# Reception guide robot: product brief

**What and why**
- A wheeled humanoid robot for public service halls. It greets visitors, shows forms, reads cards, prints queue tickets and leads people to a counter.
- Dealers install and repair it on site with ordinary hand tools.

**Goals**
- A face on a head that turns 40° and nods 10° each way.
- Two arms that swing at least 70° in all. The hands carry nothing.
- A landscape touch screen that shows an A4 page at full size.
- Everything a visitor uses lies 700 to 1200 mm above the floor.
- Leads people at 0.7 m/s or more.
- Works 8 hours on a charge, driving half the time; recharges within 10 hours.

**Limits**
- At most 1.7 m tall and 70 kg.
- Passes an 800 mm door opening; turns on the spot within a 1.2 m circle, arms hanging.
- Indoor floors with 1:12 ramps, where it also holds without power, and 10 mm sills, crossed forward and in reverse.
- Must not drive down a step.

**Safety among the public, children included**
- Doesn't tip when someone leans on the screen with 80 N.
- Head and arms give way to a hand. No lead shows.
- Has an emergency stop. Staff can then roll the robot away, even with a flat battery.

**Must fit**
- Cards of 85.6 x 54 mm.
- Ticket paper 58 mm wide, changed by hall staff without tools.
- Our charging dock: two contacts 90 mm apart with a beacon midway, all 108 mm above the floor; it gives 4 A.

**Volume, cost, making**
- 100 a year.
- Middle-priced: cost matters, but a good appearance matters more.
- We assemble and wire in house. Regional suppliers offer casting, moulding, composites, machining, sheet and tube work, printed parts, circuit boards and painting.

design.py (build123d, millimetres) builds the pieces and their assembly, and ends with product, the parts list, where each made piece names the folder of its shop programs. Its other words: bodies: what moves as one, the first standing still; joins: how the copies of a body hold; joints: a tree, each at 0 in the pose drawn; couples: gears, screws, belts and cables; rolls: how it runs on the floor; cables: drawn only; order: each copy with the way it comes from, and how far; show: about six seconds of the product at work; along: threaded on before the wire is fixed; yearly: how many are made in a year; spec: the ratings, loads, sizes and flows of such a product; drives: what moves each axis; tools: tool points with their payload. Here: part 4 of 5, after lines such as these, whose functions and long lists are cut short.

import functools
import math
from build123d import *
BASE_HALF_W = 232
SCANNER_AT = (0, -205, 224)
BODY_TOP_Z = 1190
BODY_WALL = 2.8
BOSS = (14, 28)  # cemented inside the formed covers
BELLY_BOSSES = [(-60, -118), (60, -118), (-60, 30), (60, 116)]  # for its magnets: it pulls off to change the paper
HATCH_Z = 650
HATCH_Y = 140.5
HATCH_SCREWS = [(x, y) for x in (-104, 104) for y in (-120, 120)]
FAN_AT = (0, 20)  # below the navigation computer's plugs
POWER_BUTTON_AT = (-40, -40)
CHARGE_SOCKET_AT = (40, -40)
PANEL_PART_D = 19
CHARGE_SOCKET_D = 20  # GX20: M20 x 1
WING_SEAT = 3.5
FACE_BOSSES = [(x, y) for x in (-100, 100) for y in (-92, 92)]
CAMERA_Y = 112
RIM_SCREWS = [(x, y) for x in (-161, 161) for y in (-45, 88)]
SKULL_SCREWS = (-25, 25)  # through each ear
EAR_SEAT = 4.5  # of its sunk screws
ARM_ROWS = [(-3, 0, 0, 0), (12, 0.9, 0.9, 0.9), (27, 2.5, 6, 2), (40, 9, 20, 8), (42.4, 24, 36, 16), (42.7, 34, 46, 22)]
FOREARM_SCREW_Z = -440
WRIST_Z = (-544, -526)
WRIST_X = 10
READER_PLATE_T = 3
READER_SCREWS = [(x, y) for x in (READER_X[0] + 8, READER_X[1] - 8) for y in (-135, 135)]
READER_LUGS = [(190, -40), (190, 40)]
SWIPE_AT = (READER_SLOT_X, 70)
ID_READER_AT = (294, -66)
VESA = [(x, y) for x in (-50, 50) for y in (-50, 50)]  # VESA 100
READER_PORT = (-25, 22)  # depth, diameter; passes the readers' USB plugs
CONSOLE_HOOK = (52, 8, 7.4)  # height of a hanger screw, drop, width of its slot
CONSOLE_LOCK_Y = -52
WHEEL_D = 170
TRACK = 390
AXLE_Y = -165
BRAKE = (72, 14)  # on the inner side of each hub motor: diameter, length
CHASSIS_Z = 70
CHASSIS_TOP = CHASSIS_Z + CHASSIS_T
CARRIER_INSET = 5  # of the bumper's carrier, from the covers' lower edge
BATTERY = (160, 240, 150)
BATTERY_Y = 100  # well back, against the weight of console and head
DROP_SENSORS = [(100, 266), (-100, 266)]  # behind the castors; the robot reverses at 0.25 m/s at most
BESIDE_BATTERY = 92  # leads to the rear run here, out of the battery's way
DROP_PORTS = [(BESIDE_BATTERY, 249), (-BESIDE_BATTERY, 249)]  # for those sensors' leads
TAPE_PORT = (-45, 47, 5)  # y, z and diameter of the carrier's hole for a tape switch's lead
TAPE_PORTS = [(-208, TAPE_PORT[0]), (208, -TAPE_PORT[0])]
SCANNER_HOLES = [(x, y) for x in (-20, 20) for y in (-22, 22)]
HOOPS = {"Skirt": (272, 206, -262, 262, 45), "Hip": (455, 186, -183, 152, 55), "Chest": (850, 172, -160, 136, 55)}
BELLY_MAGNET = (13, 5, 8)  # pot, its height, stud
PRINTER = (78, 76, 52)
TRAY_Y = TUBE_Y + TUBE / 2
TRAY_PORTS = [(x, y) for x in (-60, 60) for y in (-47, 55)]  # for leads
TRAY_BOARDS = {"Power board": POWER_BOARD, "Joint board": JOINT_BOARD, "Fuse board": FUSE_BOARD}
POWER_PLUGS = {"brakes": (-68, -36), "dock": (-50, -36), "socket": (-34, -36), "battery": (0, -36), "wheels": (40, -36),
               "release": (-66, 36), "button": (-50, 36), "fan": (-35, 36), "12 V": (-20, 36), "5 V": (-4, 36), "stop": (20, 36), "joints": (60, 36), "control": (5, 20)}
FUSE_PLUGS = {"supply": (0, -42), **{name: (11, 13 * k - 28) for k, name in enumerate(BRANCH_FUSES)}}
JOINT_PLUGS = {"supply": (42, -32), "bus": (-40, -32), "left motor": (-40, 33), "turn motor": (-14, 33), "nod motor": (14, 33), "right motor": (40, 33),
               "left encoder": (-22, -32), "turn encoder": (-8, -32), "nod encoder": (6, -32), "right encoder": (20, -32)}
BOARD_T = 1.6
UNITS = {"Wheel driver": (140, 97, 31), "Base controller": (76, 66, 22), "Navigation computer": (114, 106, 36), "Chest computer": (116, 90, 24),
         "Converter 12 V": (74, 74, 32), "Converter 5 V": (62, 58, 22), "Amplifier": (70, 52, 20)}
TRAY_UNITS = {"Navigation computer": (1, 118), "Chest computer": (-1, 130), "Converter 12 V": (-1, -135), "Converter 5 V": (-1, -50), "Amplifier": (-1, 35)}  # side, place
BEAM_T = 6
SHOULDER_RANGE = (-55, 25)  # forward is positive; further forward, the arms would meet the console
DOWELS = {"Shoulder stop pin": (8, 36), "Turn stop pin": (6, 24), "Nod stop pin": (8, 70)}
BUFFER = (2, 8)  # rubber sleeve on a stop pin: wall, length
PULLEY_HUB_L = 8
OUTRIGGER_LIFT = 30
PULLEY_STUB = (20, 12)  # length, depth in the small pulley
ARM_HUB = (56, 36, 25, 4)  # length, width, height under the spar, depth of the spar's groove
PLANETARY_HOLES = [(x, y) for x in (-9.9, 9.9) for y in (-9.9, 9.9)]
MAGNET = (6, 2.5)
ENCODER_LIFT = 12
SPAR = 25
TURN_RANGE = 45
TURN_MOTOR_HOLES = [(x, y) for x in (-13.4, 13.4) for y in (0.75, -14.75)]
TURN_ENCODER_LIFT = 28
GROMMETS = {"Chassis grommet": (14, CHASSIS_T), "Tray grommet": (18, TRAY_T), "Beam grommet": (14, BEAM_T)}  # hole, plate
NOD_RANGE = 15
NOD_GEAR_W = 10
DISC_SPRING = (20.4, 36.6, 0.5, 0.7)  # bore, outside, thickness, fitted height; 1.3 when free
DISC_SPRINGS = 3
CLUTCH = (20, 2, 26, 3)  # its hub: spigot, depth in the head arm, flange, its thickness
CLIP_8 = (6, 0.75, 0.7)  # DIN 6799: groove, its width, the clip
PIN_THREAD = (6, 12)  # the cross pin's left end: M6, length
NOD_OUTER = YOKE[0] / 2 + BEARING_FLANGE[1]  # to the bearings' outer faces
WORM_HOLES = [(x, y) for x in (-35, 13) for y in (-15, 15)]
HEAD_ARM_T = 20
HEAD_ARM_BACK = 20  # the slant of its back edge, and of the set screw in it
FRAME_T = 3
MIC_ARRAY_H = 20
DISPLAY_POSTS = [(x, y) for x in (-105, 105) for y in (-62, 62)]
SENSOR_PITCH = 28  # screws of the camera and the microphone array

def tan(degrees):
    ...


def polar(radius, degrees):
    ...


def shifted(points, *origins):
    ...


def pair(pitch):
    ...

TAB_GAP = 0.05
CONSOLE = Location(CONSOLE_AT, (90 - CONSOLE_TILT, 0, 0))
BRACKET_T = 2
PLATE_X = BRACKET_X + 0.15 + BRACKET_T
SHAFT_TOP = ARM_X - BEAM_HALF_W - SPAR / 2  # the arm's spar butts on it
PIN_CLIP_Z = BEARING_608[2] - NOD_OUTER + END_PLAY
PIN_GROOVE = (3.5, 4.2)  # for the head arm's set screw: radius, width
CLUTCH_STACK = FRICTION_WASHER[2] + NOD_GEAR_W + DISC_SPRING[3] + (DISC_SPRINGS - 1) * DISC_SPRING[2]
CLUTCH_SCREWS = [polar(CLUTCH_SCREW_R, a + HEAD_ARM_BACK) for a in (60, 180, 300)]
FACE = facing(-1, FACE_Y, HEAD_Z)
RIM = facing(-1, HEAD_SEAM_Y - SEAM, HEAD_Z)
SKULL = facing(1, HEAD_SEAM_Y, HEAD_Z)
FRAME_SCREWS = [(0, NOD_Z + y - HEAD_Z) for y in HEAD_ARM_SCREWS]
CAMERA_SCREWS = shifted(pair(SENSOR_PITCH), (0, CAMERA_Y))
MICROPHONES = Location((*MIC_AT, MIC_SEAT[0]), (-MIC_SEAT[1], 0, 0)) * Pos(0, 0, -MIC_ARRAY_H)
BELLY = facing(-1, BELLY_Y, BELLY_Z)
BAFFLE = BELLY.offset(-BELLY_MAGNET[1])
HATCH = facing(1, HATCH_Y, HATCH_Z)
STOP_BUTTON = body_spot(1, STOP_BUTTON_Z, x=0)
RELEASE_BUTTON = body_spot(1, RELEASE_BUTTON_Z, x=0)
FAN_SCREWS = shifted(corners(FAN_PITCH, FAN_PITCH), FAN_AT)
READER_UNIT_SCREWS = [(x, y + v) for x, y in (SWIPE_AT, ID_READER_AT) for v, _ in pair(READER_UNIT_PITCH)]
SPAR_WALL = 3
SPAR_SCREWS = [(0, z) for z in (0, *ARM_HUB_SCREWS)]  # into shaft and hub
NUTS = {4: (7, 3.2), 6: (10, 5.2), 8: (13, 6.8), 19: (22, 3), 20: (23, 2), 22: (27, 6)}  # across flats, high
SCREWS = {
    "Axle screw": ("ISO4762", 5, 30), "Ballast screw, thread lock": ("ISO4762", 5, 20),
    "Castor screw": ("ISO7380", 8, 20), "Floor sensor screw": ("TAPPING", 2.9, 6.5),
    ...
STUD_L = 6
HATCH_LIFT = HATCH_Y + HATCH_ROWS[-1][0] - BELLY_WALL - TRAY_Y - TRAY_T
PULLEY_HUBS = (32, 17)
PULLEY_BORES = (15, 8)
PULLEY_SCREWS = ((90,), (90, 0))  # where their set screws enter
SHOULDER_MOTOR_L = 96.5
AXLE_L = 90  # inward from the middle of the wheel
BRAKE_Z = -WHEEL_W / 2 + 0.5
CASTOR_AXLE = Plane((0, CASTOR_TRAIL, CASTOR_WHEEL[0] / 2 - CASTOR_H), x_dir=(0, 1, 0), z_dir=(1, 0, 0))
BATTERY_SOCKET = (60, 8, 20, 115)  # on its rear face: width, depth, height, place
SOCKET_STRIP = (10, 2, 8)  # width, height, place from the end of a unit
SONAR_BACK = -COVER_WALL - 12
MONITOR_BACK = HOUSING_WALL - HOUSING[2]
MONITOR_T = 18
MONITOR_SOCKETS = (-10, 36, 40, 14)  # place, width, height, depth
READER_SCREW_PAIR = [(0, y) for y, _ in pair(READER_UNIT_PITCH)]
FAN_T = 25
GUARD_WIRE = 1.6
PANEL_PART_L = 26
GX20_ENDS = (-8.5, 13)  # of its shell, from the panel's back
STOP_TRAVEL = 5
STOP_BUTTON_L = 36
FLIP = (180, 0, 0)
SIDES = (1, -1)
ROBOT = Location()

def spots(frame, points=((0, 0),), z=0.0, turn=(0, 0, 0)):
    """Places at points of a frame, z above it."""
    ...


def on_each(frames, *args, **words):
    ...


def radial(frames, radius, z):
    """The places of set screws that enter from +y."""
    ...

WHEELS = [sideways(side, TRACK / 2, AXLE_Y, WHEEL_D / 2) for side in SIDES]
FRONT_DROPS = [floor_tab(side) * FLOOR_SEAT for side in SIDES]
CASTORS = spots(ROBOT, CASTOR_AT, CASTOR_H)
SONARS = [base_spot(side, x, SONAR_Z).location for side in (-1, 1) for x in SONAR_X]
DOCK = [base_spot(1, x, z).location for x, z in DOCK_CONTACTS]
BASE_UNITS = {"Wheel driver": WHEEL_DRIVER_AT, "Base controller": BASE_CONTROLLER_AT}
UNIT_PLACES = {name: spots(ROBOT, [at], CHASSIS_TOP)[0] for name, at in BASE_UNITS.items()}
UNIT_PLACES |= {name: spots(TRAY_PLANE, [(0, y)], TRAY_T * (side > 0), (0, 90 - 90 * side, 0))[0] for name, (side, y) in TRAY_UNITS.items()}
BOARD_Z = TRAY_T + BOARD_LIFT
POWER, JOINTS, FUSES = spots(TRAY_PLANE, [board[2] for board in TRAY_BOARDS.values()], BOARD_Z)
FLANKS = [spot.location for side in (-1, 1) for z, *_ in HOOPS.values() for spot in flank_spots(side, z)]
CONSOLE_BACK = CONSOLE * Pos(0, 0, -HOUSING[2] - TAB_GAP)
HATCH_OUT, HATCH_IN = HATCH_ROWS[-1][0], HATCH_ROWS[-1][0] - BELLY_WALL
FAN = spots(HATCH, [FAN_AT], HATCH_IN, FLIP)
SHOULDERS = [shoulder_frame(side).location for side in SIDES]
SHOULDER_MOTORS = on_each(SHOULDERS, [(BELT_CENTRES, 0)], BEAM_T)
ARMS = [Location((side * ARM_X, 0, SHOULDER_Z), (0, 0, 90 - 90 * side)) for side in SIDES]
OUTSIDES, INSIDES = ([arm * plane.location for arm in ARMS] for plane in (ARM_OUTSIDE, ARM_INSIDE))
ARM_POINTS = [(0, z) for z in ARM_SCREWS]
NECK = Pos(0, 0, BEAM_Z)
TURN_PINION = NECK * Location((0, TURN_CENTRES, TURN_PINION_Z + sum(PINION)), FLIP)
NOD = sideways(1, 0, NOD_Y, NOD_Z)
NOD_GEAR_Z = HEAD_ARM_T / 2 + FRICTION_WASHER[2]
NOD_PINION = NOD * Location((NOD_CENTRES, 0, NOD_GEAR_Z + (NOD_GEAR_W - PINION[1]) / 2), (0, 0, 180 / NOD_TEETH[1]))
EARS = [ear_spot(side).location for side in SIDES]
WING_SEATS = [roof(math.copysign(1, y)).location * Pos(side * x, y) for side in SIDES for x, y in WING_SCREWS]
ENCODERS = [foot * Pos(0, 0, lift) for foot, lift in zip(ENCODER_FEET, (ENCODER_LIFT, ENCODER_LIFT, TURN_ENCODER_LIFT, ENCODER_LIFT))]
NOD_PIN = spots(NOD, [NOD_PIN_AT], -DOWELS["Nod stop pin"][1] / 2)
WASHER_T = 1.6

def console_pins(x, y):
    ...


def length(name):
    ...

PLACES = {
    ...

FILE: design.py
    "Cross pin clip": spots(NOD, z=PIN_CLIP_Z),

    "Cross pin washer": spots(NOD, z=NOD_OUTER),
    "Cross pin nut": spots(NOD, z=NOD_OUTER + WASHER_T),
    "Head arm set screw": radial([NOD * Rot(0, 0, HEAD_ARM_BACK - 90)], PIN_GROOVE[0] + length("Head arm set screw"), 0),
    "Friction washer": spots(NOD, z=HEAD_ARM_T / 2),
    "Nod gear": spots(NOD, z=NOD_GEAR_Z),
    "Clutch spring": [NOD * Pos(0, 0, NOD_GEAR_Z + NOD_GEAR_W + k * DISC_SPRING[2]) for k in range(DISC_SPRINGS)],
    "Clutch hub": spots(NOD, z=HEAD_ARM_T / 2),
    "Clutch screw": spots(NOD, CLUTCH_SCREWS, HEAD_ARM_T / 2 + CLUTCH_STACK + CLUTCH[3]),
    "Nod stop pin": NOD_PIN,
    "Nod buffer": NOD_PIN + on_each(NOD_PIN, z=DOWELS["Nod stop pin"][1] - BUFFER[1]),

    "Head frame": spots(FACE),
    "Head frame screw, thread lock": spots(FACE, FRAME_SCREWS),
    "Face display": spots(FACE),
    "Display screw": spots(FACE, DISPLAY_POSTS, -FRAME_T, FLIP),
    "Camera": spots(FACE, [(0, CAMERA_Y)]),
    "Microphone array": [MICROPHONES],
    "Microphone gasket": spots(MICROPHONES, z=MIC_ARRAY_H),
    "Sensor screw": spots(FACE, CAMERA_SCREWS, -FRAME_T, FLIP) + spots(MICROPHONES, pair(SENSOR_PITCH), -FRAME_T, FLIP),
    "Face cover": spots(FACE),
    "Face screw": spots(FACE, FACE_BOSSES, -FRAME_T, FLIP),
    "Face rim": spots(RIM),
    "Rim screw": spots(FACE, RIM_SCREWS, -FRAME_T, FLIP),
    "Head back": spots(SKULL),
    "Head back screw": on_each(EARS, [(x, 0) for x in SKULL_SCREWS], EAR_SEAT),
    "Ear": EARS,

    "Body front": [ROBOT], "Body back": [ROBOT], "Bib": [ROBOT],
    "Body screw": FLANKS,
    "Left collar wing": spots(ROBOT, z=BODY_TOP_Z), "Right collar wing": spots(ROBOT, z=BODY_TOP_Z),
    "Wing screw": on_each(WING_SEATS, z=WING_SEAT),
    "Shell boss": (spots(BELLY, BELLY_BOSSES, BOSS[1], FLIP) + spots(FACE, FACE_BOSSES, BOSS[1], FLIP)
                   + on_each(INSIDES, ARM_POINTS, SPAR / 2 + BOSS[1], FLIP) + on_each(WING_SEATS, z=-BODY_WALL - BOSS[1])),
    "Hatch": spots(HATCH),
    "Hatch screw": spots(HATCH, HATCH_SCREWS, HATCH_OUT),
    "Fan frame": FAN, "Fan rotor": FAN,
    "Fan screw": spots(HATCH, FAN_SCREWS, HATCH_OUT),
    "Fan guard": on_each(FAN, z=FAN_T),
    "Fan nut": spots(HATCH, FAN_SCREWS, HATCH_IN - FAN_T - GUARD_WIRE, FLIP),
    "Power button": spots(HATCH, [POWER_BUTTON_AT], HATCH_OUT),
    "Charging socket": spots(HATCH, [CHARGE_SOCKET_AT], HATCH_IN),
    "Charging socket nut": spots(HATCH, [CHARGE_SOCKET_AT], HATCH_OUT),
    "Brake release button": spots(RELEASE_BUTTON),
    "Panel nut": spots(HATCH, [POWER_BUTTON_AT], HATCH_IN, FLIP) + spots(RELEASE_BUTTON, z=-BODY_WALL - 0.1, turn=FLIP),
    "Emergency stop body": spots(STOP_BUTTON), "Emergency stop head": spots(STOP_BUTTON),
    "Emergency stop nut": spots(STOP_BUTTON, z=-BODY_WALL - 0.1, turn=FLIP),

    "Console housing": [CONSOLE], "Touch screen": [CONSOLE], "Touch screen panel": [CONSOLE], "Reader case": spots(CONSOLE, z=-TAB_GAP),
    "Console plate": [CONSOLE_BACK],
    "Console lock screw": console_pins(PLATE_X, CONSOLE_LOCK_Y),
    "Console screw": spots(CONSOLE_BACK, VESA, -BRACKET_T, FLIP),
    "Reader plate": [CONSOLE_BACK],
    "Reader plate screw": spots(CONSOLE_BACK, READER_LUGS, -READER_PLATE_T, FLIP),
    "Swipe reader": spots(CONSOLE_BACK, [SWIPE_AT]),
    "Identity card reader": spots(CONSOLE_BACK, [ID_READER_AT]),
    "Reader screw": spots(CONSOLE_BACK, READER_UNIT_SCREWS, -READER_PLATE_T, FLIP),
    "Reader case screw": spots(CONSOLE_BACK, READER_SCREWS, -READER_PLATE_T, FLIP),

    "Arm spar": ARMS,
    "Arm hub": [frame * Location((0, 0, SHAFT_TOP - ARM_HUB[2]), (0, 0, 180)) for frame in SHOULDERS],
    "Spar screw": on_each(OUTSIDES, SPAR_SCREWS, SPAR_WALL - SPAR / 2),
    "Upper arm outside": OUTSIDES, "Upper arm inside": INSIDES, "Shoulder collar": INSIDES,
    "Shell spacer": on_each(OUTSIDES, ARM_POINTS, SPAR / 2 + BOSS[1], FLIP),
    "Arm screw": on_each(OUTSIDES, ARM_POINTS, ARM_ROWS[-1][0]),
    "Elbow": ARMS, "Forearm": ARMS,
    "Forearm screw": on_each(INSIDES, [(0, FOREARM_SCREW_Z)], SPAR / 2 + 4),
    "Wrist ring": on_each(ARMS, [(WRIST_X, 0)], sum(WRIST_Z) / 2),
    "Left hand": ARMS[:1], "Right hand": ARMS[1:], "Left thumb": ARMS[:1], "Right thumb": ARMS[1:],
}

# ---- Materials, finishes and what is bought ----
WHITE, BLUE, DARK_BLUE, GREY = "white paint", "#16308f paint", "#101f5e paint", "dark grey paint"
MADE = {
    ("mild steel S235", GREY): ["Chassis plate", "Ballast plate", "Castor bracket", "Column foot", "Column tube", "Column cap"],
    ("steel DC01", GREY): ["Bumper carrier", "Skirt hoop", "Hip hoop", "Chest hoop", "Screen bracket", "Baffle"],
    ("steel DC01", "zinc steel"): ["Battery stop", "Battery strap", "Console plate"],
    ("aluminium 5052-H32", "aluminium"): ["Deck", "Scanner bracket", "Board tray", "Shoulder beam", "Motor plate", "Outrigger", "Head frame"],
    ("aluminium 5052-H32", WHITE): ["Reader plate"],
    ("aluminium 6061-T6", "aluminium"): ["Axle clamp", "Axle cap", "Deck post", "Shoulder housing", "Neck housing", "Neck sleeve", "Turn gear", "Head arm", "Arm hub", "Magnet holder"],
    ("aluminium 6063-T6", "aluminium"): ["Yoke", "Arm spar"],
    ("steel C45", "blackened steel"): ["Shoulder shaft", "Cross pin", "Turn pinion", "Nod pinion", "Nod gear", "Clutch hub"],
    ("brass C360", "nickel"): ["Dock contact"],
    ("rubber EPDM", "black rubber"): ["Bumper strip"],
    ("foam", "black"): ["Battery pad", "Microphone gasket"],
    ("FR4", "green"): ["Power board", "Joint board", "Fuse board", "Encoder board"],
    ("ABS", "white plastic"): ["Shell boss", "Shell spacer"],
    ("ABS", WHITE): ["Front base cover", "Rear base cover", "Body front", "Body back", "Hatch", "Head back", "Console housing", "Upper arm outside", "Upper arm inside"],
    ("ABS", BLUE): ["Face cover", "Belly panel"],
    ("PA12", WHITE): ["Face rim", "Ear", "Belt", "Left collar wing", "Right collar wing", "Reader case", "Shoulder collar", "Forearm", "Left hand", "Right hand"],
    ("PA12", BLUE): ["Bib", "Neck cover", "Elbow"],
    ("PA12", DARK_BLUE): ["Wrist ring", "Left thumb", "Right thumb"],
}
PITCHES = {3: 0.5, 4: 0.7, 5: 0.8, 6: 1, 19: 1, 20: 1, 22: 1.5}


def threads(d, points, start, end, male=False):
    return [{"male": male, "d": d, "pitch": PITCHES[d], "from": [x, y, start], "to": [x, y, end]} for x, y in points]


def bought(name, material, finish, grams, *holes):
    return {"bought": name, "material": material, "finish": finish, "grams": grams, "threads": [hole for group in holes for hole in group]}


def standoff(d, lift, grams, stud=STUD_L):
    return bought(f"male-female hexagon standoff M{d} x {lift:g} + {stud}", "brass", "brass", grams,
                  threads(d, [(0, 0)], 0, -stud, True), threads(d, [(0, 0)], lift, lift - min(lift - 2, 10)))


def cross_thread(d, outside, bore, z, angles=(90,)):
    return [{"male": False, "d": d, "pitch": PITCHES[d], "from": [*polar(outside / 2, a), z], "to": [*polar(bore / 2, a), z]} for a in angles]


def hub_thread(k):
    return cross_thread(4, PULLEY_HUBS[k], PULLEY_BORES[k], PULLEY_HUB_L / 2, PULLEY_SCREWS[k])


HUB_MOTOR = "6.5 inch brushless hub motor 24 V 150 W, 4 N m, 1024-line encoder, solid tyre, spring-applied brake 5 N m 24 V 7 W with release lever"
CASTOR = "ball-race swivel castor with 75 mm polyurethane wheel, 100 high, 75 kg"
PLANETARY = "brushed planetary gear motor 36 mm with socket, 24 V, 100:1, 60 rpm, 3 N m"
SPUR_MOTOR = "brushed spur gear motor 37 mm with socket, 24 V, 35 rpm, 0.7 N m"
WORM_MOTOR = "worm gear motor 24 V 10 rpm, 3.5 N m, 58 x 40, shaft 8 x 25"
NECK_BEARING = "thin section bearing 6806-2Z, 30 x 42 x 7"
FLANGED_BEARING = "flanged ball bearing F608-2Z, 8 x 22 x 7"
STOP = "unibody emergency stop mushroom button, 22 mm, twist release, 2 NC, hexagon nut"
MONITOR = "18.5 inch open-frame touch monitor 12 V 18 W with USB hub, VESA 100, two more M4 holes in its back"
AXIAL_FAN = "axial fan 80 x 80 x 25, 24 V 2.4 W, 64 m3/h"
BOUGHT = {
    **{name: {"bought": f"{kind} {'' if kind == 'TAPPING' else 'M'}{d}x{long}", "finish": "blackened steel" if kind == "ISO4026" else "zinc steel"}
       for name, (kind, d, long) in SCREWS.items()},
    **{name: bought(f"hardened dowel pin {d} m6 x {long}, steel, ISO 8734", "hardened steel, 60 HRC", "ground steel", round(d * d * long / 162, 1)) for name, (d, long) in DOWELS.items()},
    **{name: bought(f"rubber grommet for a {hole} hole in a {t} plate", "rubber EPDM", "black rubber", 1) for name, (hole, t) in GROMMETS.items()},
    "Arm screw": bought("long button head socket screw M4 x 65, stainless", "stainless steel 304", "steel", 6, threads(4, [(0, 0)], 0, -length("Arm screw"), True)),
    "Castor nut": {"bought": "ISO10511 M8"},
    "Dock washer": {"bought": "ISO7089 M6"},
    "Dock thin nut": {"bought": "ISO4035 M6"},
    "Dock nut": {"bought": "ISO10511 M6"},
    "Fan nut": {"bought": "ISO10511 M4"},
    "Hoop nut": {"bought": "CLINCH M4"},
    "Bracket nut": {"bought": "CLINCH M4"},
    "Board standoff": {"bought": f"STANDOFF M3x{BOARD_Z}"},
    "Hatch standoff": standoff(4, HATCH_LIFT, 30),
    "Outrigger standoff": standoff(4, OUTRIGGER_LIFT, 10, BEAM_T - 1),
    "Motor plate washer": {"bought": "ISO7089 M4"},
    "Pulley stub": bought(f"parallel pin 8 h8 x {PULLEY_STUB[0]}, steel, ISO 2338", "steel", "steel", 7.9),
    "Encoder standoff": standoff(3, ENCODER_LIFT, 2.4),
    "Long encoder standoff": standoff(3, TURN_ENCODER_LIFT, 6),
    "Encoder magnet": {"bought": f"MAGNET {MAGNET[0]}x{MAGNET[1]}"},  # magnetised across its diameter
    "Belly magnet": bought("ferrite pot magnet 13 x 5 with M4 stud, 10 N", "steel", "zinc steel", 4, threads(4, [(0, 0)], BELLY_MAGNET[1], sum(BELLY_MAGNET[1:]), True)),
    "Loom bush": bought("nylon cable bush for a 22 hole", "PA6", "black plastic", 0.6),
    **{name: bought("rubber sleeve 8 x 12 x 8, NBR 80 Shore A", "rubber NBR", "black rubber", 0.6) for name in ("Shoulder buffer", "Nod buffer")},
    "Turn buffer": bought("rubber sleeve 6 x 10 x 8, NBR 80 Shore A", "rubber NBR", "black rubber", 0.5),
    "Shoulder key": bought("parallel key DIN6885 A 5 x 5 x 20", "steel C45", "steel", 3.7),
    "Shoulder circlip": bought("shaft circlip DIN 471 15 x 1", "spring steel", "blackened steel", 0.7) | {"flexible": True},
    "Neck circlip": bought("shaft circlip DIN 471 30 x 1.5", "spring steel", "blackened steel", 3.3) | {"flexible": True},
    "Cross pin clip": {"bought": f"DIN6799 {CLIP_8[0]}"},
    "Cross pin washer": {"bought": f"ISO7089 M{PIN_THREAD[0]}"},
    "Cross pin nut": {"bought": f"ISO10511 M{PIN_THREAD[0]}"},
    "Friction washer": bought("friction washer 42 x 20.2 x 1, resin-bonded clutch lining", "phenolic laminate", "dark grey plastic", 1.8),
    "Clutch spring": bought("disc spring of the ball bearing series, 36.6 x 20.4 x 0.5, 1.3 high, 110 N", "spring steel", "blackened steel", 2.8),
    "Shoulder bearing outer ring": {"bought": "BEARING 6002"},
    "Shoulder bearing inner ring": {"bought": "BEARING 6002"},
    "Neck bearing outer ring": bought(NECK_BEARING, "bearing steel", "steel", 15),
    "Neck bearing inner ring": bought(NECK_BEARING, "bearing steel", "steel", 10),
    **{f"{name} bearing {ring} ring": bought(FLANGED_BEARING, "bearing steel", "steel", grams) for name in ("Nod", "Outrigger") for ring, grams in (("outer", 9), ("inner", 4))},
    # Its supplier cuts the keyway and reams the pin hole to order.
    "Shoulder pulley": bought("timing pulley HTD 5M, 48 teeth, 15 mm belt, bore 15 with keyway, pin hole 8", "aluminium 6061", "aluminium", 230, hub_thread(0)),
    "Motor pulley": bought("timing pulley HTD 5M, 16 teeth, 15 mm belt, bore 8", "aluminium 6061", "aluminium", 24, hub_thread(1)),
    "Timing belt": bought("timing belt HTD 5M, 15 wide, endless, 350 long, 70 teeth", "rubber", "black rubber", 18) | {"flexible": True},
    "Hub motor stator": bought(HUB_MOTOR, "steel", "steel", 1850),
    "Hub motor rotor": bought(HUB_MOTOR, "aluminium", "black paint", 1000),
    "Tyre": bought(HUB_MOTOR, "rubber", "black rubber", 450),
    "Castor plate": bought(CASTOR, "steel", "zinc steel", 153),
    "Castor fork": bought(CASTOR, "steel", "zinc steel", 194),
    "Castor wheel": bought(CASTOR, "polyurethane", "dark grey rubber", 87),
    "Shoulder motor": bought(PLANETARY, "steel", "zinc steel", 400, threads(3, PLANETARY_HOLES, 0, -7)),
    "Shoulder motor shaft": bought(PLANETARY, "steel", "steel", 11),
    "Turn motor": bought(SPUR_MOTOR, "steel", "zinc steel", 170, threads(3, TURN_MOTOR_HOLES, 0, -3)),
    "Turn motor shaft": bought(SPUR_MOTOR, "steel", "steel", 7),
    "Nod motor": bought(WORM_MOTOR, "zinc", "zinc steel", 390, threads(4, WORM_HOLES, 0, -6)),
    "Nod motor shaft": bought(WORM_MOTOR, "steel", "steel", 11),
    "Battery": bought("LiFePO4 battery 25.6 V 30 Ah with protection board, thermistor, CAN and a shrouded 50 A socket", "ABS", "black plastic", 7600),
    "Wheel driver": bought("dual brushless servo driver 24 V 2 x 15 A, CAN, stop input, high-side brake output 1 A", "aluminium", "black paint", 420),
    "Base controller": bought("base controller 5 V 1 W with gyro, CAN, sensor inputs and two low-side outputs", "aluminium", "black paint", 130),
    "Navigation computer": bought("fanless navigation computer 12 V 15 W", "aluminium", "black paint", 600),
    "Chest computer": bought("Android computer 12 V 8 W, two display outputs", "aluminium", "black paint", 300),
    "Converter 12 V": bought("DC-DC converter 24 V to 12 V 10 A", "aluminium", "aluminium", 280),
    "Converter 5 V": bought("DC-DC converter 24 V to 5 V 5 A", "aluminium", "aluminium", 120),
    "Amplifier": bought("class D audio amplifier 12 V 2 x 5 W", "aluminium", "black paint", 80),
    "Laser scanner": bought("laser scanner 360 deg, 12 m, class 1, 5 V 2.5 W", "PC", "black plastic", 190, threads(3, SCANNER_HOLES, 0, 5)),
    "Ultrasonic sensor": bought("ultrasonic range sensor 5 V, sender and receiver", "ABS", "black plastic", 18),
    "Drop sensor": bought("infrared time-of-flight floor sensor 5 V, 2 to 120 cm, 50 Hz", "ABS", "black plastic", 4),
    "Dock receiver": bought("infrared docking receiver 5 V", "ABS", "black plastic", 8),
    "Tape switch": bought("bumper tape switch 34 x 2 with 8.2 kohm end resistor, self-adhesive", "PVC", "black plastic", 90),
    "Loudspeaker": bought("loudspeaker 2.5 inch, closed basket, 4 ohm, 5 W", "steel", "black paint", 138),
    "Ticket printer": bought("58 mm thermal panel ticket printer 12 V with cutter and chute, front loading", "ABS", "white plastic", 320),
    "Touch screen": bought(MONITOR, "steel", "black paint", 3200, threads(4, VESA + READER_LUGS, MONITOR_BACK, MONITOR_BACK + 10)),
    "Touch screen panel": bought(MONITOR, "glass", "#b9bfb2 paint", 240),
    "Face display": bought("10.1 inch display 12 V 5 W with driver board", "glass", "#dfe6f5 paint", 380, threads(3, DISPLAY_POSTS, 0, 7)),
    "Camera": bought("USB camera module 5 V, 1080p", "ABS", "black plastic", 20, threads(3, pair(SENSOR_PITCH), 0, 7)),
    "Microphone array": bought("USB six-microphone array 5 V", "ABS", "black plastic", 30, threads(3, pair(SENSOR_PITCH), 0, 7)),
    "Swipe reader": bought("USB magnetic stripe card reader 5 V", "ABS", "black plastic", 110, threads(3, READER_SCREW_PAIR, 0, 6)),
    "Identity card reader": bought("USB contactless identity card reader 5 V, 13.56 MHz", "ABS", "black plastic", 150, threads(3, READER_SCREW_PAIR, 0, 6)),
    "Fan frame": bought(AXIAL_FAN, "PBT-GF30", "black plastic", 44),
    "Fan rotor": bought(AXIAL_FAN, "PBT-GF30", "black plastic", 30),
    "Fan guard": bought("wire finger guard for an 80 mm fan", "steel", "nickel", 15),
    "Power button": bought("latching panel push button 19 mm, 36 V 5 A", "stainless steel 304", "steel", 22, threads(PANEL_PART_D, [(0, 0)], 0, -14, True)),
    "Brake release button": bought("momentary panel push button 19 mm, 36 V 5 A", "stainless steel 304", "steel", 22, threads(PANEL_PART_D, [(0, 0)], 0, -14, True)),
    "Charging socket": bought("GX20 panel socket, 2 pins, 10 A", "brass", "nickel", 20, threads(CHARGE_SOCKET_D, [(0, 0)], 0, GX20_ENDS[1], True)),
    "Charging socket nut": bought("GX20 panel nut M20 x 1", "brass", "nickel", 2.4, threads(CHARGE_SOCKET_D, [(0, 0)], 0, NUTS[CHARGE_SOCKET_D][1])),
    "Panel nut": bought("panel nut M19 x 1", "brass", "nickel", 3, threads(PANEL_PART_D, [(0, 0)], 0, NUTS[PANEL_PART_D][1])),
    "Emergency stop body": bought(STOP, "PA6", "yellow plastic", 30, threads(22, [(0, 0)], -0.5, -13, True)),
    "Emergency stop head": bought(STOP, "PA6", "red plastic", 14),
    "Emergency stop nut": bought(STOP, "PA6", "grey plastic", 4, threads(22, [(0, 0)], 0, NUTS[22][1])),
}


# ---- What moves as one, and what is joined ----
def copies(name, *numbers):
    return [f"{name}-{k}" for k in numbers or range(1, len(PLACES[name]) + 1)]


def every(*names):
    return [copy for name in names for copy in copies(name)]


def of_side(k, *names):
    """The left (k = 1) or right (k = 2) half of the copies."""
    return [copy for name in names for half in [len(PLACES[name]) // 2] for copy in copies(name)[(k - 1) * half:k * half]]


def joined(how, these, those):
    """Joins each of these to its share of those."""
    return [[copy, those[k * len(those) // len(these)], how] for k, copy in enumerate(these)]


def magnet(k):
    return copies("Magnet holder", k) + copies("Encoder magnet", k)


HANDS = {1: "Left", 2: "Right"}
BELLY_BOSS, FACE_BOSS, ARM_BOSS, WING_BOSS = (copies("Shell boss")[k:k + 4] for k in range(0, 16, 4))
BODIES = {
    "base": every("Chassis plate"),
    **{f"{side.lower()} wheel": of_side(k, "Hub motor rotor", "Tyre") for k, side in HANDS.items()},
    **{f"{side.lower()} castor": copies("Castor fork", k) for k, side in HANDS.items()},
    **{f"{side.lower()} castor wheel": copies("Castor wheel", k) for k, side in HANDS.items()},
    "neck": every("Neck sleeve", "Neck bearing inner ring", "Neck circlip", "Turn gear", "Turn gear set screw", "Turn stop pin", "Turn buffer", "Neck cover", "Neck cover screw", "Yoke",
                  "Yoke screw", "Loom bush", "Nod motor", "Nod motor screw", "Nod bearing outer ring")
    + copies("Encoder board", 4) + copies("Encoder standoff", 5, 6) + copies("Encoder screw", 7, 8),
    "turn pinion": every("Turn motor shaft", "Turn pinion") + copies("Pinion set screw", 1) + magnet(3),
    "nod pinion": every("Nod motor shaft", "Nod pinion") + copies("Pinion set screw", 2),
    "head": every("Head arm", "Cross pin", "Nod bearing inner ring", "Cross pin clip", "Cross pin washer", "Cross pin nut", "Head arm set screw", "Nod stop pin", "Nod buffer",
                  "Friction washer", "Nod gear", "Clutch spring", "Clutch hub", "Clutch screw", "Microphone gasket",
                  "Head frame", "Head frame screw, thread lock", "Face display", "Display screw", "Camera", "Microphone array", "Sensor screw", "Face cover", "Face screw",
                  "Face rim", "Rim screw", "Head back", "Head back screw", "Ear") + FACE_BOSS + magnet(4),
    **{f"{side.lower()} arm": of_side(k, "Shoulder shaft", "Shoulder bearing inner ring", "Shoulder circlip", "Shoulder key", "Shoulder pulley", "Pulley set screw",
                                      "Shoulder stop pin", "Shoulder buffer", "Arm hub", "Arm spar", "Spar screw", "Upper arm outside", "Upper arm inside",
                                      "Shoulder collar", "Shell spacer", "Arm screw", "Elbow", "Forearm", "Forearm screw", "Wrist ring")
       + every(f"{side} hand", f"{side} thumb") + magnet(k) + ARM_BOSS[2 * k - 2:2 * k] for k, side in HANDS.items()},
    **{f"{side.lower()} motor pulley": of_side(k, "Shoulder motor shaft", "Motor pulley", "Motor pulley set screw", "Pulley stub", "Outrigger bearing inner ring")
       for k, side in HANDS.items()},
    "stop button": every("Emergency stop head"),
    "fan": every("Fan rotor"),
}
FRONT_TUBES = copies("Column tube", 1, 3)
JOINS = [
    # MIG fillet welds, stitched on thin sheet
    *joined("weld", every("Bumper carrier", "Castor bracket"), every("Chassis plate")),
    *joined("weld", every("Column tube"), every("Column foot")),
    *joined("weld", every("Column cap"), every("Column tube")),
    *(join for name in HOOPS for join in joined("weld", every("Column tube"), every(f"{name} hoop"))),
    *joined("weld", FRONT_TUBES, every("Screen bracket")),
    *joined("weld", FRONT_TUBES, every("Baffle")),
    *joined("press", every("Hoop nut"), 2 * [f"{name} hoop-1" for name in HOOPS]),
    *joined("press", every("Board standoff"), every("Board tray")),
    *joined("press", copies("Shoulder bearing outer ring", 2, 4), every("Shoulder housing")),
    *joined("press", copies("Neck bearing outer ring", 2), every("Neck housing")),
    *joined("press", every("Nod bearing outer ring"), every("Yoke")),
    *joined("press", every("Outrigger bearing outer ring"), every("Outrigger")),
    *joined("press", copies("Shoulder bearing inner ring", 1, 3), every("Shoulder shaft")),
    *joined("press", copies("Neck bearing inner ring", 1), every("Neck sleeve")),
    *joined("press", every("Shoulder stop pin", "Turn stop pin", "Nod stop pin"), every("Shoulder pulley", "Turn gear", "Head arm")),
    *joined("press", every("Bracket nut"), every("Screen bracket")),
    *joined("snap", every("Shoulder circlip", "Neck circlip", "Cross pin clip"), every("Shoulder shaft", "Neck sleeve", "Cross pin")),
    *joined("magnet", every("Belly magnet"), every("Baffle")),
    # Retaining compound on the pulley stubs, adhesive tape on bumper and trim, solvent cement on ABS, epoxy on the rest
    *joined("glue", every("Pulley stub"), every("Motor pulley")),
    *joined("glue", every("Shoulder buffer", "Turn buffer"), every("Shoulder stop pin", "Turn stop pin")),
    *joined("glue", every("Nod buffer"), every("Nod stop pin")),
    *joined("glue", every("Magnet holder"), every("Shoulder shaft", "Turn pinion", "Cross pin")),
    *joined("glue", every("Encoder magnet"), every("Magnet holder")),
    *joined("glue", every("Microphone gasket"), every("Microphone array")),
    *joined("glue", every("Loom bush"), every("Yoke")),
    *joined("glue", every("Battery pad"), copies("Battery stop", 2)),
    *joined("glue", every("Dock receiver"), every("Rear base cover")),
    *joined("glue", every("Tape switch"), every("Bumper carrier")),
    *joined("glue", every("Bumper strip"), every("Tape switch")),
    *joined("glue", every("Ultrasonic sensor"), every("Front base cover", "Rear base cover")),
    *joined("glue", BELLY_BOSS + every("Belt"), every("Belly panel")),
    *joined("glue", FACE_BOSS, every("Face cover")),
    *joined("glue", ARM_BOSS, every("Upper arm inside")),
    *joined("glue", WING_BOSS, 2 * every("Body front", "Body back")),
    *joined("glue", every("Shell spacer"), every("Upper arm outside")),
    *joined("glue", every("Bib"), every("Body front")),
    *joined("glue", every("Shoulder collar"), every("Upper arm inside")),
    *joined("glue", every("Elbow"), every("Forearm")),
    *joined("glue", every("Wrist ring"), every("Forearm")),
    *joined("glue", every("Left hand", "Right hand"), every("Wrist ring")),
    *joined("glue", every("Left thumb", "Right thumb"), every("Left hand", "Right hand")),
]

# ---- Order of assembly ----
ABOVE, BELOW, FRONT, BACK, LEFT, RIGHT = [0, 0, 1], [0, 0, -1], [0, -1, 0], [0, 1, 0], [1, 0, 0], [-1, 0, 0]


def axis_of(place):
    return [round(c, 4) for c in Plane(place).z_dir]


def put(pieces, way=None, travel=None):
    return [{"put": pieces, "from": way, "travel": travel} if way else {"put": pieces}]


def put_in(pieces, travel=None, way=1):
    """Steps for copies that each come from their own +z (way -1: from -z), as screws do."""
    steps = {}
    for copy in pieces:
        name, number = copy.rsplit("-", 1)
        axis = [way * c for c in axis_of(PLACES[name][int(number) - 1])]
        steps.setdefault((name, *axis), {"put": [], "from": axis, "travel": travel or length(name) + 4})["put"].append(copy)
    return list(steps.values())


def group(name, steps, way, travel):
    return [{"group": name, "steps": steps}, *put([f"@{name}"], way, travel)]


def castor(k):
    return put(of_side(k, "Castor plate", "Castor fork", "Castor wheel"), BELOW, 110) + put_in(of_side(k, "Castor screw"), 40) + put_in(of_side(k, "Castor nut"), 20)


def bearing(name, k, way, travel=12):
    return put([f"{name} bearing {ring} ring-{k}" for ring in ("outer", "inner")], way, travel)


def glue_magnet(k):
    return put_in(copies("Magnet holder", k), 8) + put_in(copies("Encoder magnet", k), 8)


def encoder(k, standoffs):
    return put_in(standoffs, 12) + put_in(copies("Encoder board", k), 20) + put_in(copies("Encoder screw", 2 * k - 1, 2 * k))


def shoulder_drive(k):
    out, inward = (LEFT, RIGHT) if k == 1 else (RIGHT, LEFT)
    own = lambda *names: of_side(k, *names)
    return [
        *group(f"shoulder housing {k}", put(own("Shoulder housing")) + bearing("Shoulder", 2 * k, inward), inward, 40),
        *put_in(own("Shoulder housing screw")),
        *group(f"shoulder shaft {k}", put(own("Shoulder shaft")) + bearing("Shoulder", 2 * k - 1, inward, 60) + glue_magnet(k) + put(own("Shoulder key"), ABOVE, 10), out, 70),
        *put(own("Shoulder circlip"), inward, 10),
        *encoder(k, copies("Encoder standoff", 2 * k - 1, 2 * k)),
        *group(f"shoulder motor {k}", [*put(own("Motor plate")), *put(own("Shoulder motor", "Shoulder motor shaft"), inward, 22), *put_in(own("Shoulder motor screw"))], out, 110),
        *group(f"shoulder pulley {k}", put(own("Shoulder pulley")) + put(own("Shoulder stop pin"), inward, 40) + put(own("Shoulder buffer"), inward, 12), out, 170),
        *group(f"motor pulley {k}", put(own("Motor pulley")) + put(own("Pulley stub"), out, 15), out, 30),
        *put_in(own("Pulley set screw", "Motor pulley set screw")),
        {"put": own("Timing belt"), "in_place": "wound"},  # with the motor slid in, the endless belt goes over the flanges
        *put_in(own("Outrigger standoff"), 12),
        *group(f"outrigger {k}", put(own("Outrigger")) + bearing("Outrigger", k, out), out, 20), *put_in(own("Outrigger screw")),
        *put_in(own("Motor plate washer"), 10), *put_in(own("Motor plate screw")),  # tightened while the plate is drawn down with 150 N
    ]


def arm(k):
    out, inward = (LEFT, RIGHT) if k == 1 else (RIGHT, LEFT)
    own = lambda *names: of_side(k, *names)
    hand = put(every(f"{HANDS[k]} hand"), BELOW, 20) + put(every(f"{HANDS[k]} thumb"), FRONT, 30)
    return [
        *group(f"upper arm inside {k}", put(own("Upper arm inside")) + put(own("Shoulder collar"), inward, 40) + put(ARM_BOSS[2 * k - 2:2 * k], out, 50), out, 130),
        *group(f"arm spar {k}", put(own("Arm hub")) + put(own("Arm spar"), out, 20) + put_in(own("Spar screw")[1:], 40), out, 50),
        *put_in(own("Spar screw")[:1], 40),
        *group(f"upper arm outside {k}", put(own("Upper arm outside")) + put(own("Shell spacer"), inward, 50), out, 60),
        *put_in(own("Arm screw")),
        *group(f"forearm {k}", put(own("Forearm")) + put(own("Elbow"), ABOVE, 30) + put(own("Wrist ring"), BELOW, 20) + hand, BELOW, 220),
        *put_in(own("Forearm screw"), 50),
    ]


CONSOLE_AXIS = axis_of(CONSOLE)
BASE_ORDER = [
    *put(every("Chassis plate")),
    *put(copies("Bumper carrier", 1), FRONT, 320), *put(copies("Bumper carrier", 2), BACK, 320),
    *put(every("Castor bracket"), ABOVE, 40),
    *put(every("Chassis grommet"), ABOVE, 12),
    *put(every("Axle clamp"), ABOVE, 40),
    *(step for k in HANDS for step in put(of_side(k, "Hub motor stator", "Hub motor rotor", "Tyre"), ABOVE, 120)),
    *put(every("Axle cap"), ABOVE, 40), *put_in(every("Axle screw")),
    *castor(1), *castor(2),
    *put(copies("Drop sensor", 1, 2), BELOW, 60), *put_in(every("Drop sensor screw")),
    *put(every("Ballast plate"), BELOW, 60), *put_in(every("Ballast screw, thread lock")),
    *put(every(*BASE_UNITS), ABOVE, 60), *put_in(every("Driver screw, thread lock")),
    *put(copies("Battery stop", 1), ABOVE, 40), *put(every("Battery strap"), ABOVE, 160), *put_in(copies("Battery screw", *range(1, 7))),
    *put(every("Deck post"), ABOVE, 160), *put_in(every("Post screw")),
    *group("deck", [*put(every("Deck")), *put(every("Scanner bracket"), BELOW, 50), *put_in(every("Scanner bracket screw")),
                    *put(every("Laser scanner"), ABOVE, 50), *put_in(every("Scanner screw"))], ABOVE, 80),
    *(step for name in ("Tape switch", "Bumper strip") for k, way in ((1, FRONT), (2, BACK)) for step in put(copies(name, k), way, 320)),
]
COLUMN_ORDER = [
    *group("column", [*put(every("Column foot")), *put(every("Column tube"), ABOVE, 40),
                      *(step for name in HOOPS for step in put(every(f"{name} hoop"), ABOVE, 900)),
                      *put(every("Column cap"), ABOVE, 30), *put(every("Baffle"), FRONT, 160),
                      *group("screen bracket", put(every("Screen bracket")) + put_in(every("Bracket nut"), 8), FRONT, 160),
                      *put_in(every("Hoop nut"), 8)], ABOVE, 60),
    *put_in(every("Column screw", "Hanger screw, thread lock")),
    *put_in(copies("Drop sensor", 3, 4), 16), *put_in(every("Floor sensor screw")),
    *put(every("Loudspeaker"), FRONT, 50), *put_in(every("Speaker screw")),
    *put(every("Ticket printer"), FRONT, 70), *put_in(every("Printer screw")),
    *group("board tray", [*put(every("Board tray")), *put(every("Board standoff"), FRONT, 14), *put(every("Tray grommet"), BACK, 12),
                          *put_in(every(*TRAY_UNITS), 40), *put_in(every("Unit screw")),
                          *put(every(*TRAY_BOARDS), BACK, 30), *put_in(every("Board screw")), *put_in(every("Hatch standoff"), 12)], BACK, 120),
    *put_in(every("Tray screw")),
    *group("shoulder beam", [
        *put(every("Shoulder beam")), *put(every("Beam grommet"), ABOVE, 12),
        *group("neck housing", put(every("Neck housing")) + bearing("Neck", 2, BELOW), BELOW, 40),
        *put_in(every("Neck housing screw")),
        *put(every("Turn motor", "Turn motor shaft"), BELOW, 40), *put_in(every("Turn motor screw")),
        *put(every("Turn pinion"), ABOVE, 30), *put_in(copies("Pinion set screw", 1)), *glue_magnet(3),
        *group("neck sleeve", [*put(every("Neck sleeve")), *put(every("Turn gear"), BELOW, 80), *put_in(every("Turn gear set screw")),
                               *put(every("Turn stop pin"), BELOW, 30), *put(every("Turn buffer"), BELOW, 50), *bearing("Neck", 1, BELOW, 45)], ABOVE, 80),
        *put(every("Neck circlip"), BELOW, 10),
        *encoder(3, every("Long encoder standoff")),
        *shoulder_drive(1), *shoulder_drive(2)], ABOVE, 200),
    *put_in(every("Beam screw")),
    *group("yoke", [*put(every("Yoke")), *put(every("Loom bush"), ABOVE, 100), *bearing("Nod", 1, LEFT), *bearing("Nod", 2, RIGHT),
                    *put(every("Neck cover"), BELOW, 70), *put_in(every("Neck cover screw"))], ABOVE, 100),
    *put_in(every("Yoke screw")),
    *put(every("Nod motor", "Nod motor shaft"), LEFT, 40), *put_in(every("Nod motor screw")),
    *put(every("Nod pinion"), RIGHT, 22), *put_in(copies("Pinion set screw", 2)),
    *group("head arm", [*put(every("Head arm")), *(step for copy in every("Friction washer", "Nod gear", "Clutch spring", "Clutch hub") for step in put([copy], LEFT, 20)),
                        *put_in(every("Clutch screw"))], FRONT, 90),
    *group("cross pin", put(every("Cross pin")) + glue_magnet(4), RIGHT, 90),
    *put(every("Cross pin clip"), ABOVE, 60), *put_in(every("Head arm set screw")), *put_in(every("Cross pin washer", "Cross pin nut"), 15),
    *put(every("Nod stop pin"), RIGHT, 75),  # pressed in through one window of the yoke, against a tube that backs the head arm through the other
    *put(copies("Nod buffer", 1), RIGHT, 12), *put(copies("Nod buffer", 2), LEFT, 12),
    *encoder(4, copies("Encoder standoff", 5, 6)),
    *arm(1), *arm(2),
]
COVER_ORDER = [
    *group("body front", put(every("Body front")) + put(WING_BOSS[::2], BACK, 60) + put(every("Bib"), FRONT, 60), FRONT, 400),
    *put_in(of_side(1, "Body screw")),
    {"group": "console", "steps": [*put(every("Console housing")), *put(every("Touch screen", "Touch screen panel"), CONSOLE_AXIS, 50),
                                   *put_in(every("Console plate", "Reader plate"), 20, -1), *put_in(every("Console screw", "Reader plate screw")),
                                   *put_in(every("Swipe reader", "Identity card reader"), 70), *put_in(every("Reader screw")),
                                   *put_in(every("Reader case"), 70), *put_in(every("Reader case screw"))]},
    {"put": ["@console"], "path": [list(Plane(CONSOLE).y_dir * CONSOLE_HOOK[1]), [120 * c for c in CONSOLE_AXIS]]},
    *put_in(every("Console lock screw")),
    *group("body back", [*put(every("Body back")), *put(WING_BOSS[1::2], FRONT, 60), *put(every("Emergency stop body", "Emergency stop head"), axis_of(STOP_BUTTON.location), 45),
                         *put_in(every("Emergency stop nut"), 45), *put_in(every("Brake release button") + copies("Panel nut", 2), 35)], BACK, 400),
    *put_in(of_side(2, "Body screw")),
    *put(every("Left collar wing", "Right collar wing"), ABOVE, 30), *put_in(every("Wing screw")),
    *group("hatch", [*put(every("Hatch")), *put(every("Fan frame", "Fan rotor"), FRONT, 40), *put_in(every("Fan screw")), *put_in(every("Fan guard"), 15),
                     *put_in(every("Fan nut"), 15), *put_in(every("Power button"), 35), *put_in(copies("Panel nut", 1), 35),
                     *put_in(every("Charging socket"), 35, -1), *put_in(every("Charging socket nut"), 35)], BACK, 60),
    *put_in(every("Hatch screw")),
    *put(every("Head frame"), FRONT, 150), *put_in(every("Head frame screw, thread lock")),
    *put(every("Face display", "Camera"), FRONT, 30), *put_in(every("Microphone array"), 30), *put_in(every("Display screw", "Sensor screw")),
    *put_in(every("Microphone gasket"), 10),
    *put(every("Face rim"), FRONT, 50), *put_in(every("Rim screw")),
    *group("face", put(every("Face cover")) + put(FACE_BOSS, BACK, 40), FRONT, 50), *put_in(every("Face screw")),
    *put(every("Head back"), BACK, 220), *put_in(every("Ear"), 20), *put_in(every("Head back screw")),
    *group("belly", put(every("Belly panel")) + put(BELLY_BOSS, BACK, 40) + put(every("Belly magnet"), BACK, 12) + put(every("Belt"), FRONT, 20), FRONT, 50),
    *put(every("Battery"), BACK, 450), *group("battery stop", put(copies("Battery stop", 2)) + put(every("Battery pad"), FRONT, 10), BACK, 200),
    *put_in(copies("Battery screw", 7, 8)),
    *group("front base cover", put(every("Front base cover")) + put_in(of_side(1, "Ultrasonic sensor"), 20, -1), FRONT, 320),
    *group("rear base cover", [*put(every("Rear base cover")), *put_in(of_side(2, "Ultrasonic sensor"), 20, -1), *put_in(every("Dock receiver"), 20, -1),
                               *put_in(every("Dock contact"), 25), *put_in(every("Dock washer", "Dock thin nut", "Dock nut"), 20)], BACK, 320),
    *put_in(every("Base cover screw")),
]


def hinge(name, on, at, axis, **more):
    return {"name": name, "type": "hinge", "on": on, "moves": more.pop("moves", name), "at": list(at), "axis": axis, **more}


JOINTS_LIST = [
    *(hinge(f"{side.lower()} wheel", "base", WHEELS[k - 1].position, LEFT) for k, side in HANDS.items()),
    *(hinge(f"{side.lower()} castor", "base", CASTORS[k - 1].position, ABOVE) for k, side in HANDS.items()),
    *(hinge(f"{side.lower()} castor wheel", f"{side.lower()} castor", CASTORS[k - 1].position + CASTOR_AXLE.origin, LEFT) for k, side in HANDS.items()),
    hinge("head turn", "base", NECK.position, ABOVE, moves="neck", range=[-TURN_RANGE, TURN_RANGE]),
    hinge("turn pinion", "base", TURN_PINION.position, ABOVE),
    hinge("head nod", "neck", NOD.position, LEFT, moves="head", range=[-NOD_RANGE, NOD_RANGE]),
    hinge("nod pinion", "neck", NOD_PINION.position, LEFT),
    *(hinge(f"{side.lower()} shoulder", "base", SHOULDERS[k - 1].position, RIGHT, moves=f"{side.lower()} arm", range=list(SHOULDER_RANGE)) for k, side in HANDS.items()),
    *(hinge(f"{side.lower()} motor pulley", "base", SHOULDER_MOTORS[k - 1].position, RIGHT) for k, side in HANDS.items()),
    hinge("fan", "base", FAN[0].position, BACK),
    {"name": "stop button", "type": "slide", "on": "base", "moves": "stop button", "at": list(STOP_BUTTON.origin), "axis": list(-STOP_BUTTON.z_dir),
     "range": [0, STOP_TRAVEL], "holds_by": ["Emergency stop head-1", "Emergency stop body-1"]},
]

# ---- Electrics ----
# Battery rail: LiFePO4 25.6 V 30 Ah, through the power board's 25 A main fuse. Dock contacts and charging socket feed it with 4 A through a fuse and a diode.
# It draws 65 W standing and 95 W driving. The robot shuts down with a tenth of the 768 Wh left: 10.6 h standing, 8.6 h if it drives half the time.
# On the dock the base controller has both computers shut down; the power board then cuts the feed of the 12 V converter, and so the screens, until the battery is full
# or the robot leaves the dock. The signal for it is that the base controller holds its two outputs, for precharge and relay, on together for more than 5 s.
# Switched rail: 25.6 V 5 A through the power button, to both converters (0.75 mm2) and, through a resettable fuse and 33 ohm, the fan.
# Motor rail: 25.6 V through a relay: 15 A to the wheel driver, 7.5 A to the joint board. Its coil and its 22 ohm precharge are fed through the emergency stop.
# The precharge has a transistor of its own. After a reset on the screen the base controller turns it on, closes the coil's return once the rail is charged, and turns it off.
# Both stay off after a stop and while a lead is in the charging socket, so the rail is dead; a rail that still reads live means a welded contact.
# A diode across the relay's contact returns to the battery what braked or pushed motors generate while the relay is open.
# The stop's second contact goes to the wheel driver's stop input.
# Brakes: 2 x 5 N m, 0.3 A each, applied by springs, so they hold after a stop and when switched off. Two diodes on the power board feed them from the wheel driver's
# brake output or from the release button. That has a 2 A fuse ahead of power button and stop, and works on the battery's last tenth; the base controller reads it,
# and doesn't drive while it is held. With no battery at all, a lever on each brake, behind the front base cover, latches it off.
# 12 V, 10 A, on 1.5 mm2 to the fuse board, and from there on 0.25 mm2 pairs with a fuse each: 3 A for navigation computer, touch screen and printer,
# 2 A for chest computer, face display and amplifier.
# 5 V, 5 A, on 0.75 mm2: base controller with its sensors. Scanner, camera, microphones and card readers take 5 V from their USB leads.
# Wheel driver: both hub motors with their Hall sensors and encoders; it is told its speeds by the base controller over CAN, and ramps them at 1.5 m/s2.
# Joint board: one bridge each for both shoulders (limited to 1 A), head turn and head nod (0.53 A); an input for each of their encoder boards; CAN to the base controller.
# Past 15 degrees of turn it lets the head nod only 10 forward, which keeps the chin 19 from chest and wings.
# Base controller: six ultrasonic sensors, four drop sensors, the dock receiver, the battery's CAN and the power board's control plug; two tape switches, of which a
# pressed one and a torn lead both stop the wheels; USB to the navigation computer, which also reads the scanner.
# Chest computer: both displays, camera, microphones, printer, amplifier, and the card readers through the touch screen's hub.
# Leads to covers and battery have a plug and 200 mm of slack, looms are tied to the column, and studs take ring terminals; all are drawn taut and bare
PLUG_H = 10
UNDER_DECK = 238
BASE_HUB = "Base controller"


def cable(d, *way, finish="black rubber"):
    """A lead, or a sheathed cable with all its cores, along straight runs with rounded corners.
    A corner is fixed to the base, unless it begins with the name of a body."""
    bodies = [corner[0] if len(corner) == 4 else "base" for corner in way]
    points = [Vector(corner[-3:]) for corner in way]
    runs = [b - a for a, b in zip(points, points[1:])]
    rooms = [run.length * (0.98 if k in (0, len(runs) - 1) else 0.49) for k, run in enumerate(runs)]
    through = [(bodies[0], points[0], runs[0])]
    for k, (before, after) in enumerate(zip(runs, runs[1:])):
        cut = min(5 * d * max(tan(before.get_angle(after) / 2), 0.3), rooms[k], rooms[k + 1])
        through += [(bodies[k + 1], points[k + 1] + run.normalized() * cut * side, run) for side, run in ((-1, before), (1, after))]
    through.append((bodies[-1], points[-1], runs[-1]))
    return {"d": d, "finish": finish, "through": [[body, [round(c, 1) for c in at], [round(c, 3) for c in run.normalized()]] for body, at, run in through]}


def lead_out(frame, x, y, z, reach, *body):
    """The end of a lead on a frame, and its first corner, reach further along z."""
    return [(*body, *(frame * Pos(x, y, z + rise)).position) for rise in (0, reach)]


def on_power(name, reach=32, aside=0):
    return lead_out(POWER, POWER_PLUGS[name][0] + aside, POWER_PLUGS[name][1], PLUG_H, reach)


def on_joints(name, reach=26):
    return lead_out(JOINTS, *JOINT_PLUGS[name], PLUG_H, reach)


def on_fuses(name, reach=30, aside=0):
    return lead_out(FUSES, FUSE_PLUGS[name][0] + aside, FUSE_PLUGS[name][1], PLUG_H, reach)


def on_unit(name, x, end, reach=26):
    _, long, high = UNITS[name]
    return lead_out(UNIT_PLACES[name], x, end * (long / 2 - SOCKET_STRIP[2]), high + SOCKET_STRIP[1], reach)


def on_encoder(k, *body):
    return lead_out(ENCODERS[k], 0, 0, BOARD_T + 4, 14, *body)


def to(ends):
    return ends[::-1]


def down_the_back(x, y):
    """From behind the tray through the hip hoop and the deck's opening."""
    return [(x, 122, 420), (x, y, 370), (x, y, UNDER_DECK)]


def on_hub(x, z=UNDER_DECK, end=1):
    """From the base controller straight up to the height z."""
    return on_unit(BASE_HUB, x, end, z - CHASSIS_TOP - UNITS[BASE_HUB][2] - SOCKET_STRIP[1])


def to_the_rear(x, z, y):
    """From the base controller between battery and deck posts, and over a castor's bracket."""
    return [*on_hub(x, z), *((math.copysign(BESIDE_BATTERY, x), reach, z) for reach in (-50, y))]


def to_drop_sensor(k, side):
    x, y = DROP_PORTS[k]
    return [*to_the_rear(side * 32, 130, y), (x, y, CHASSIS_Z - 10), (x, DROP_SENSORS[k][1] - 6.5, CHASSIS_Z - 10)]


def to_floor_sensor(k, side):
    return [*on_hub(side * 16), (side * 24, -26, UNDER_DECK), (side * 24, -26, 300), (side * 24, -150, 300),
            *(tuple((FRONT_DROPS[k] * Pos(side * x, 0, 8)).position) for x in (50, 14.5))]


def to_brake(side):
    return [*down_the_back(side * 54, -4), (side * 134, -30, UNDER_DECK), *((side * x, AXLE_Y + 18, 111) for x in (134, TRACK / 2 + BRAKE_Z - BRAKE[1]))]


def to_tape_switch(k):
    x, y = TAPE_PORTS[k]
    return [(x, y, 130), (x, y, TAPE_PORT[1]), (math.copysign(BASE_HALF_W - CARRIER_INSET, x), y, TAPE_PORT[1])]


def on_battery(x, reach):
    return [(x, BATTERY_Y + BATTERY[1] / 2 + BATTERY_SOCKET[1] + rise, CHASSIS_TOP + BATTERY_SOCKET[3]) for rise in (0, reach)]


def up_the_back(x):
    """From the joint board past the navigation computer and through the chest hoop."""
    return [(x, 112, 720), (x, 106, 900)]


def through_tray(port, seat):
    """Five leads can lie side by side in a grommet."""
    (x, y), = shifted([TRAY_PORTS[port]], polar(4.3, 72 * seat))
    return [(-x, TRAY_Y + 52, HATCH_Z + y), (-x, TRAY_Y - 62, HATCH_Z + y)]


def through_neck(x, y, top):
    """Up the sleeve's bore, where the lead twists, and on between the yoke's cheeks behind the nod drive."""
    return [(x, y, 1040), ("neck", x, y, top)]


def on_console(*points):
    return [tuple((CONSOLE * Pos(point)).position) for point in points]


RED = "red rubber"
CABLES = [
    *(cable(4, *on_battery(x, 28), (x, on_battery(x, 28)[1][1], UNDER_DECK), *to(down_the_back(x, 20)), *to(on_power("battery", 30, -0.45 * x)), finish=finish)
      for x, finish in ((-8, "black rubber"), (8, RED))),
    cable(3, *to_the_rear(-20, CHASSIS_TOP + BATTERY_SOCKET[3], on_battery(-22, 24)[1][1]), *to(on_battery(-22, 24))),
    cable(4, *on_power("control", 36), *down_the_back(-16, 12), *to(on_hub(-10))),
    cable(7, *on_power("wheels"), *down_the_back(-42, -27)[:2], (-42, -27, 176), *to(on_unit("Wheel driver", -16, 1, 68)), finish=RED),
    *(cable(6, *on_unit("Wheel driver", side * 40, 1, 42), (side * 82, AXLE_Y, 150), *((side * x, AXLE_Y, WHEEL_D / 2) for x in (82, TRACK / 2 - AXLE_L))) for side in SIDES),
    *(cable(2.5, *on_power("brakes", 28 + 4 * side, 2), *to_brake(side)) for side in SIDES),
    cable(2.5, *on_power("brakes", 28, -2), *down_the_back(46, -4), (46, -60, UNDER_DECK), (46, -120, 200), *to(on_unit("Wheel driver", 14, 1, 70)), finish=RED),
    cable(3, *lead_out(RELEASE_BUTTON.location, 0, 0, -PANEL_PART_L, -22), (40, 94, 940), *to(up_the_back(96)), (96, 124, 610), *to(on_power("release", 30)), finish=RED),
    *(cable(2.5, *lead_out(place, 0, 0, -16, -24), (place.position.X, 246, UNDER_DECK), *to(down_the_back(side * 40, 26)), *to(on_power("dock")))
      for side, place in zip((-1, 1), DOCK)),
    cable(3, *on_hub(24, 134, -1), *to(on_unit("Wheel driver", 24, 1))),
    *(cable(2.5, *to_drop_sensor(k, side)) for k, side in enumerate(SIDES)),
    *(cable(2.5, *to_floor_sensor(k, side)) for k, side in enumerate(SIDES)),
    cable(2.5, *to_the_rear(-29, 136, 238), *to(lead_out(PLACES["Dock receiver"][0], 0, 0, SONAR_BACK, -34))),
    *(cable(2.5, *on_hub(8 * k - 8, 165, -1), *to(lead_out(place, 0, 0, SONAR_BACK, -26))) for k, place in enumerate(SONARS[:3])),
    *(cable(2.5, *to_the_rear(x, z, y), *to(lead_out(place, 0, 0, SONAR_BACK, -30))) for place, (x, z, y) in zip(SONARS[3:], ((-26, 146, 190), (-23, 152, 240), (26, 146, 190)))),
    cable(1.5, *on_hub(-28, 130, -1), *to_tape_switch(0)),
    cable(1.5, *on_hub(22, 136), *to_tape_switch(1)),
    cable(4, *on_hub(-4), *to(down_the_back(-50, 18))[:2], (-66, 124, 420), (-70, 132, 690), *to(on_unit("Navigation computer", 44, -1, 42))),
    cable(3, *on_hub(2), *to(down_the_back(4, -8)), (-20, 134, 590), *to(on_joints("bus", 38))),
    cable(4.5, *on_hub(8), (18, 4, UNDER_DECK), (18, 4, 540), *to(on_unit("Converter 5 V", 18, -1, 42)), finish=RED),
    cable(4, *lead_out(Pos(SCANNER_AT), 0, 0, 0, -40), (86, -150, 184), (86, -42, 184), (86, -42, UNDER_DECK), *to(down_the_back(36, -20))[:2], (66, 124, 420), (70, 132, 690),
          *to(on_unit("Navigation computer", -44, -1, 42))),
    cable(3, *lead_out(PLACES["Charging socket"][0], 0, 0, GX20_ENDS[0], -29), (0, 132, 560), *to(on_power("socket", 38)), finish=RED),
    *(cable(2.5, *lead_out(PLACES["Power button"][0], 2 * x, 0, -PANEL_PART_L, -20), *to(on_power("button", 20, 2 * x)), finish=RED) for x in SIDES),
    *(cable(1.5, (x, HATCH_Y + HATCH_IN - 12, HATCH_Z + FAN_AT[1] - 40), (x, 154, 612), (18 + x, 136, 590), *to(on_power("fan", 30, -x)), finish=finish)
      for x, finish in zip(SIDES, (RED, "black rubber"))),
    *(cable(2, *lead_out(STOP_BUTTON.location, -4 * x, 0, -STOP_BUTTON_L, -22), (1.5 * x - 40, 90, 960), *to(up_the_back(1.2 * x - 84)), (1.5 * x - 76, 124, 600),
            *to(on_power("stop", 30, -1.5 * x)), finish="yellow rubber") for x in SIDES),
    cable(3, *lead_out(STOP_BUTTON.location, 0, 5, -STOP_BUTTON_L, -26), (-46, 86, 960), *to(up_the_back(-96)), (-88, 124, 600), *down_the_back(-52, 8), (-72, -8, UNDER_DECK),
          (-72, -148, 200), *to(on_unit("Wheel driver", -4, 1, 84)), finish="yellow rubber"),
    cable(5.5, *on_power("joints", 24), *to(on_joints("supply", 24)), finish=RED),
    cable(4.5, *on_power("12 V", 30), *through_tray(0, 0), *to(on_unit("Converter 12 V", -24, 1)), finish=RED),
    cable(4.5, *on_power("5 V", 30), *through_tray(2, 0), *to(on_unit("Converter 5 V", 20, 1, 40)), finish=RED),
    *(cable(3, *on_fuses("supply", 30, aside), *through_tray(0, seat), *to(on_unit("Converter 12 V", 16 + aside, 1, 36)), finish=finish)
      for aside, seat, finish in ((-2.5, 3, RED), (2.5, 4, "black rubber"))),
    cable(3, *on_fuses("navigation computer", 44), *to(on_unit("Navigation computer", -30, -1, 26)), finish=RED),
    cable(3, *on_fuses("chest computer"), *through_tray(1, 1), *to(on_unit("Chest computer", 0, -1, 40)), finish=RED),
    cable(3, *on_fuses("amplifier"), *through_tray(0, 1), *to(on_unit("Amplifier", 8, -1, 42)), finish=RED),
    cable(4, *on_unit("Chest computer", 36, -1, 34), *to(through_tray(3, 0))[:1], (-64, 138, 705), *to(on_unit("Navigation computer", 24, -1, 42))),
    cable(3, *on_unit("Chest computer", -20, -1), *to(on_unit("Amplifier", -20, 1, 30))),
    *(cable(2.5, *on_unit("Amplifier", -20 + 8 * k, -1, 70), *to(lead_out(place, 0, 0, -33, -30))) for k, place in enumerate(PLACES["Loudspeaker"])),
    *(cable(3, *start, *to(lead_out(BAFFLE.location, x, 80, -PRINTER[2], -26)), finish=finish)
      for start, x, finish in ((on_unit("Chest computer", 20, -1, 60), -30, "black rubber"), (on_fuses("printer") + through_tray(0, 2), -40, RED))),
    *(cable(d, *start, (x, -34, 880), *to(lead_out(CONSOLE, x, 0, -MONITOR_T - MONITOR_SOCKETS[3], -67)), finish=finish)
      for start, d, x, finish in ((on_unit("Chest computer", 20, 1, 50), 5, -17, "black rubber"), (on_fuses("touch screen") + through_tray(1, 3), 3, -3, RED))),
    *(cable(3, *on_console(*((x, way * y, READER_PORT[0]) for x, y in ((side, 40), (247, 40), (247, 5), (MONITOR_SOCKETS[0] + MONITOR_SOCKETS[1] / 2, 5)))))
      for side, way in ((SWIPE_AT[0] - 13, 1), (ID_READER_AT[0] - 35, -1))),
    *(cable(3, *on_joints(f"{HANDS[k].lower()} motor"), *up_the_back(side * 66), (side * 8, 50, 950), *to(lead_out(SHOULDER_MOTORS[k - 1], 0, 0, -SHOULDER_MOTOR_L - 5, -15)))
      for k, side in zip(HANDS, SIDES)),
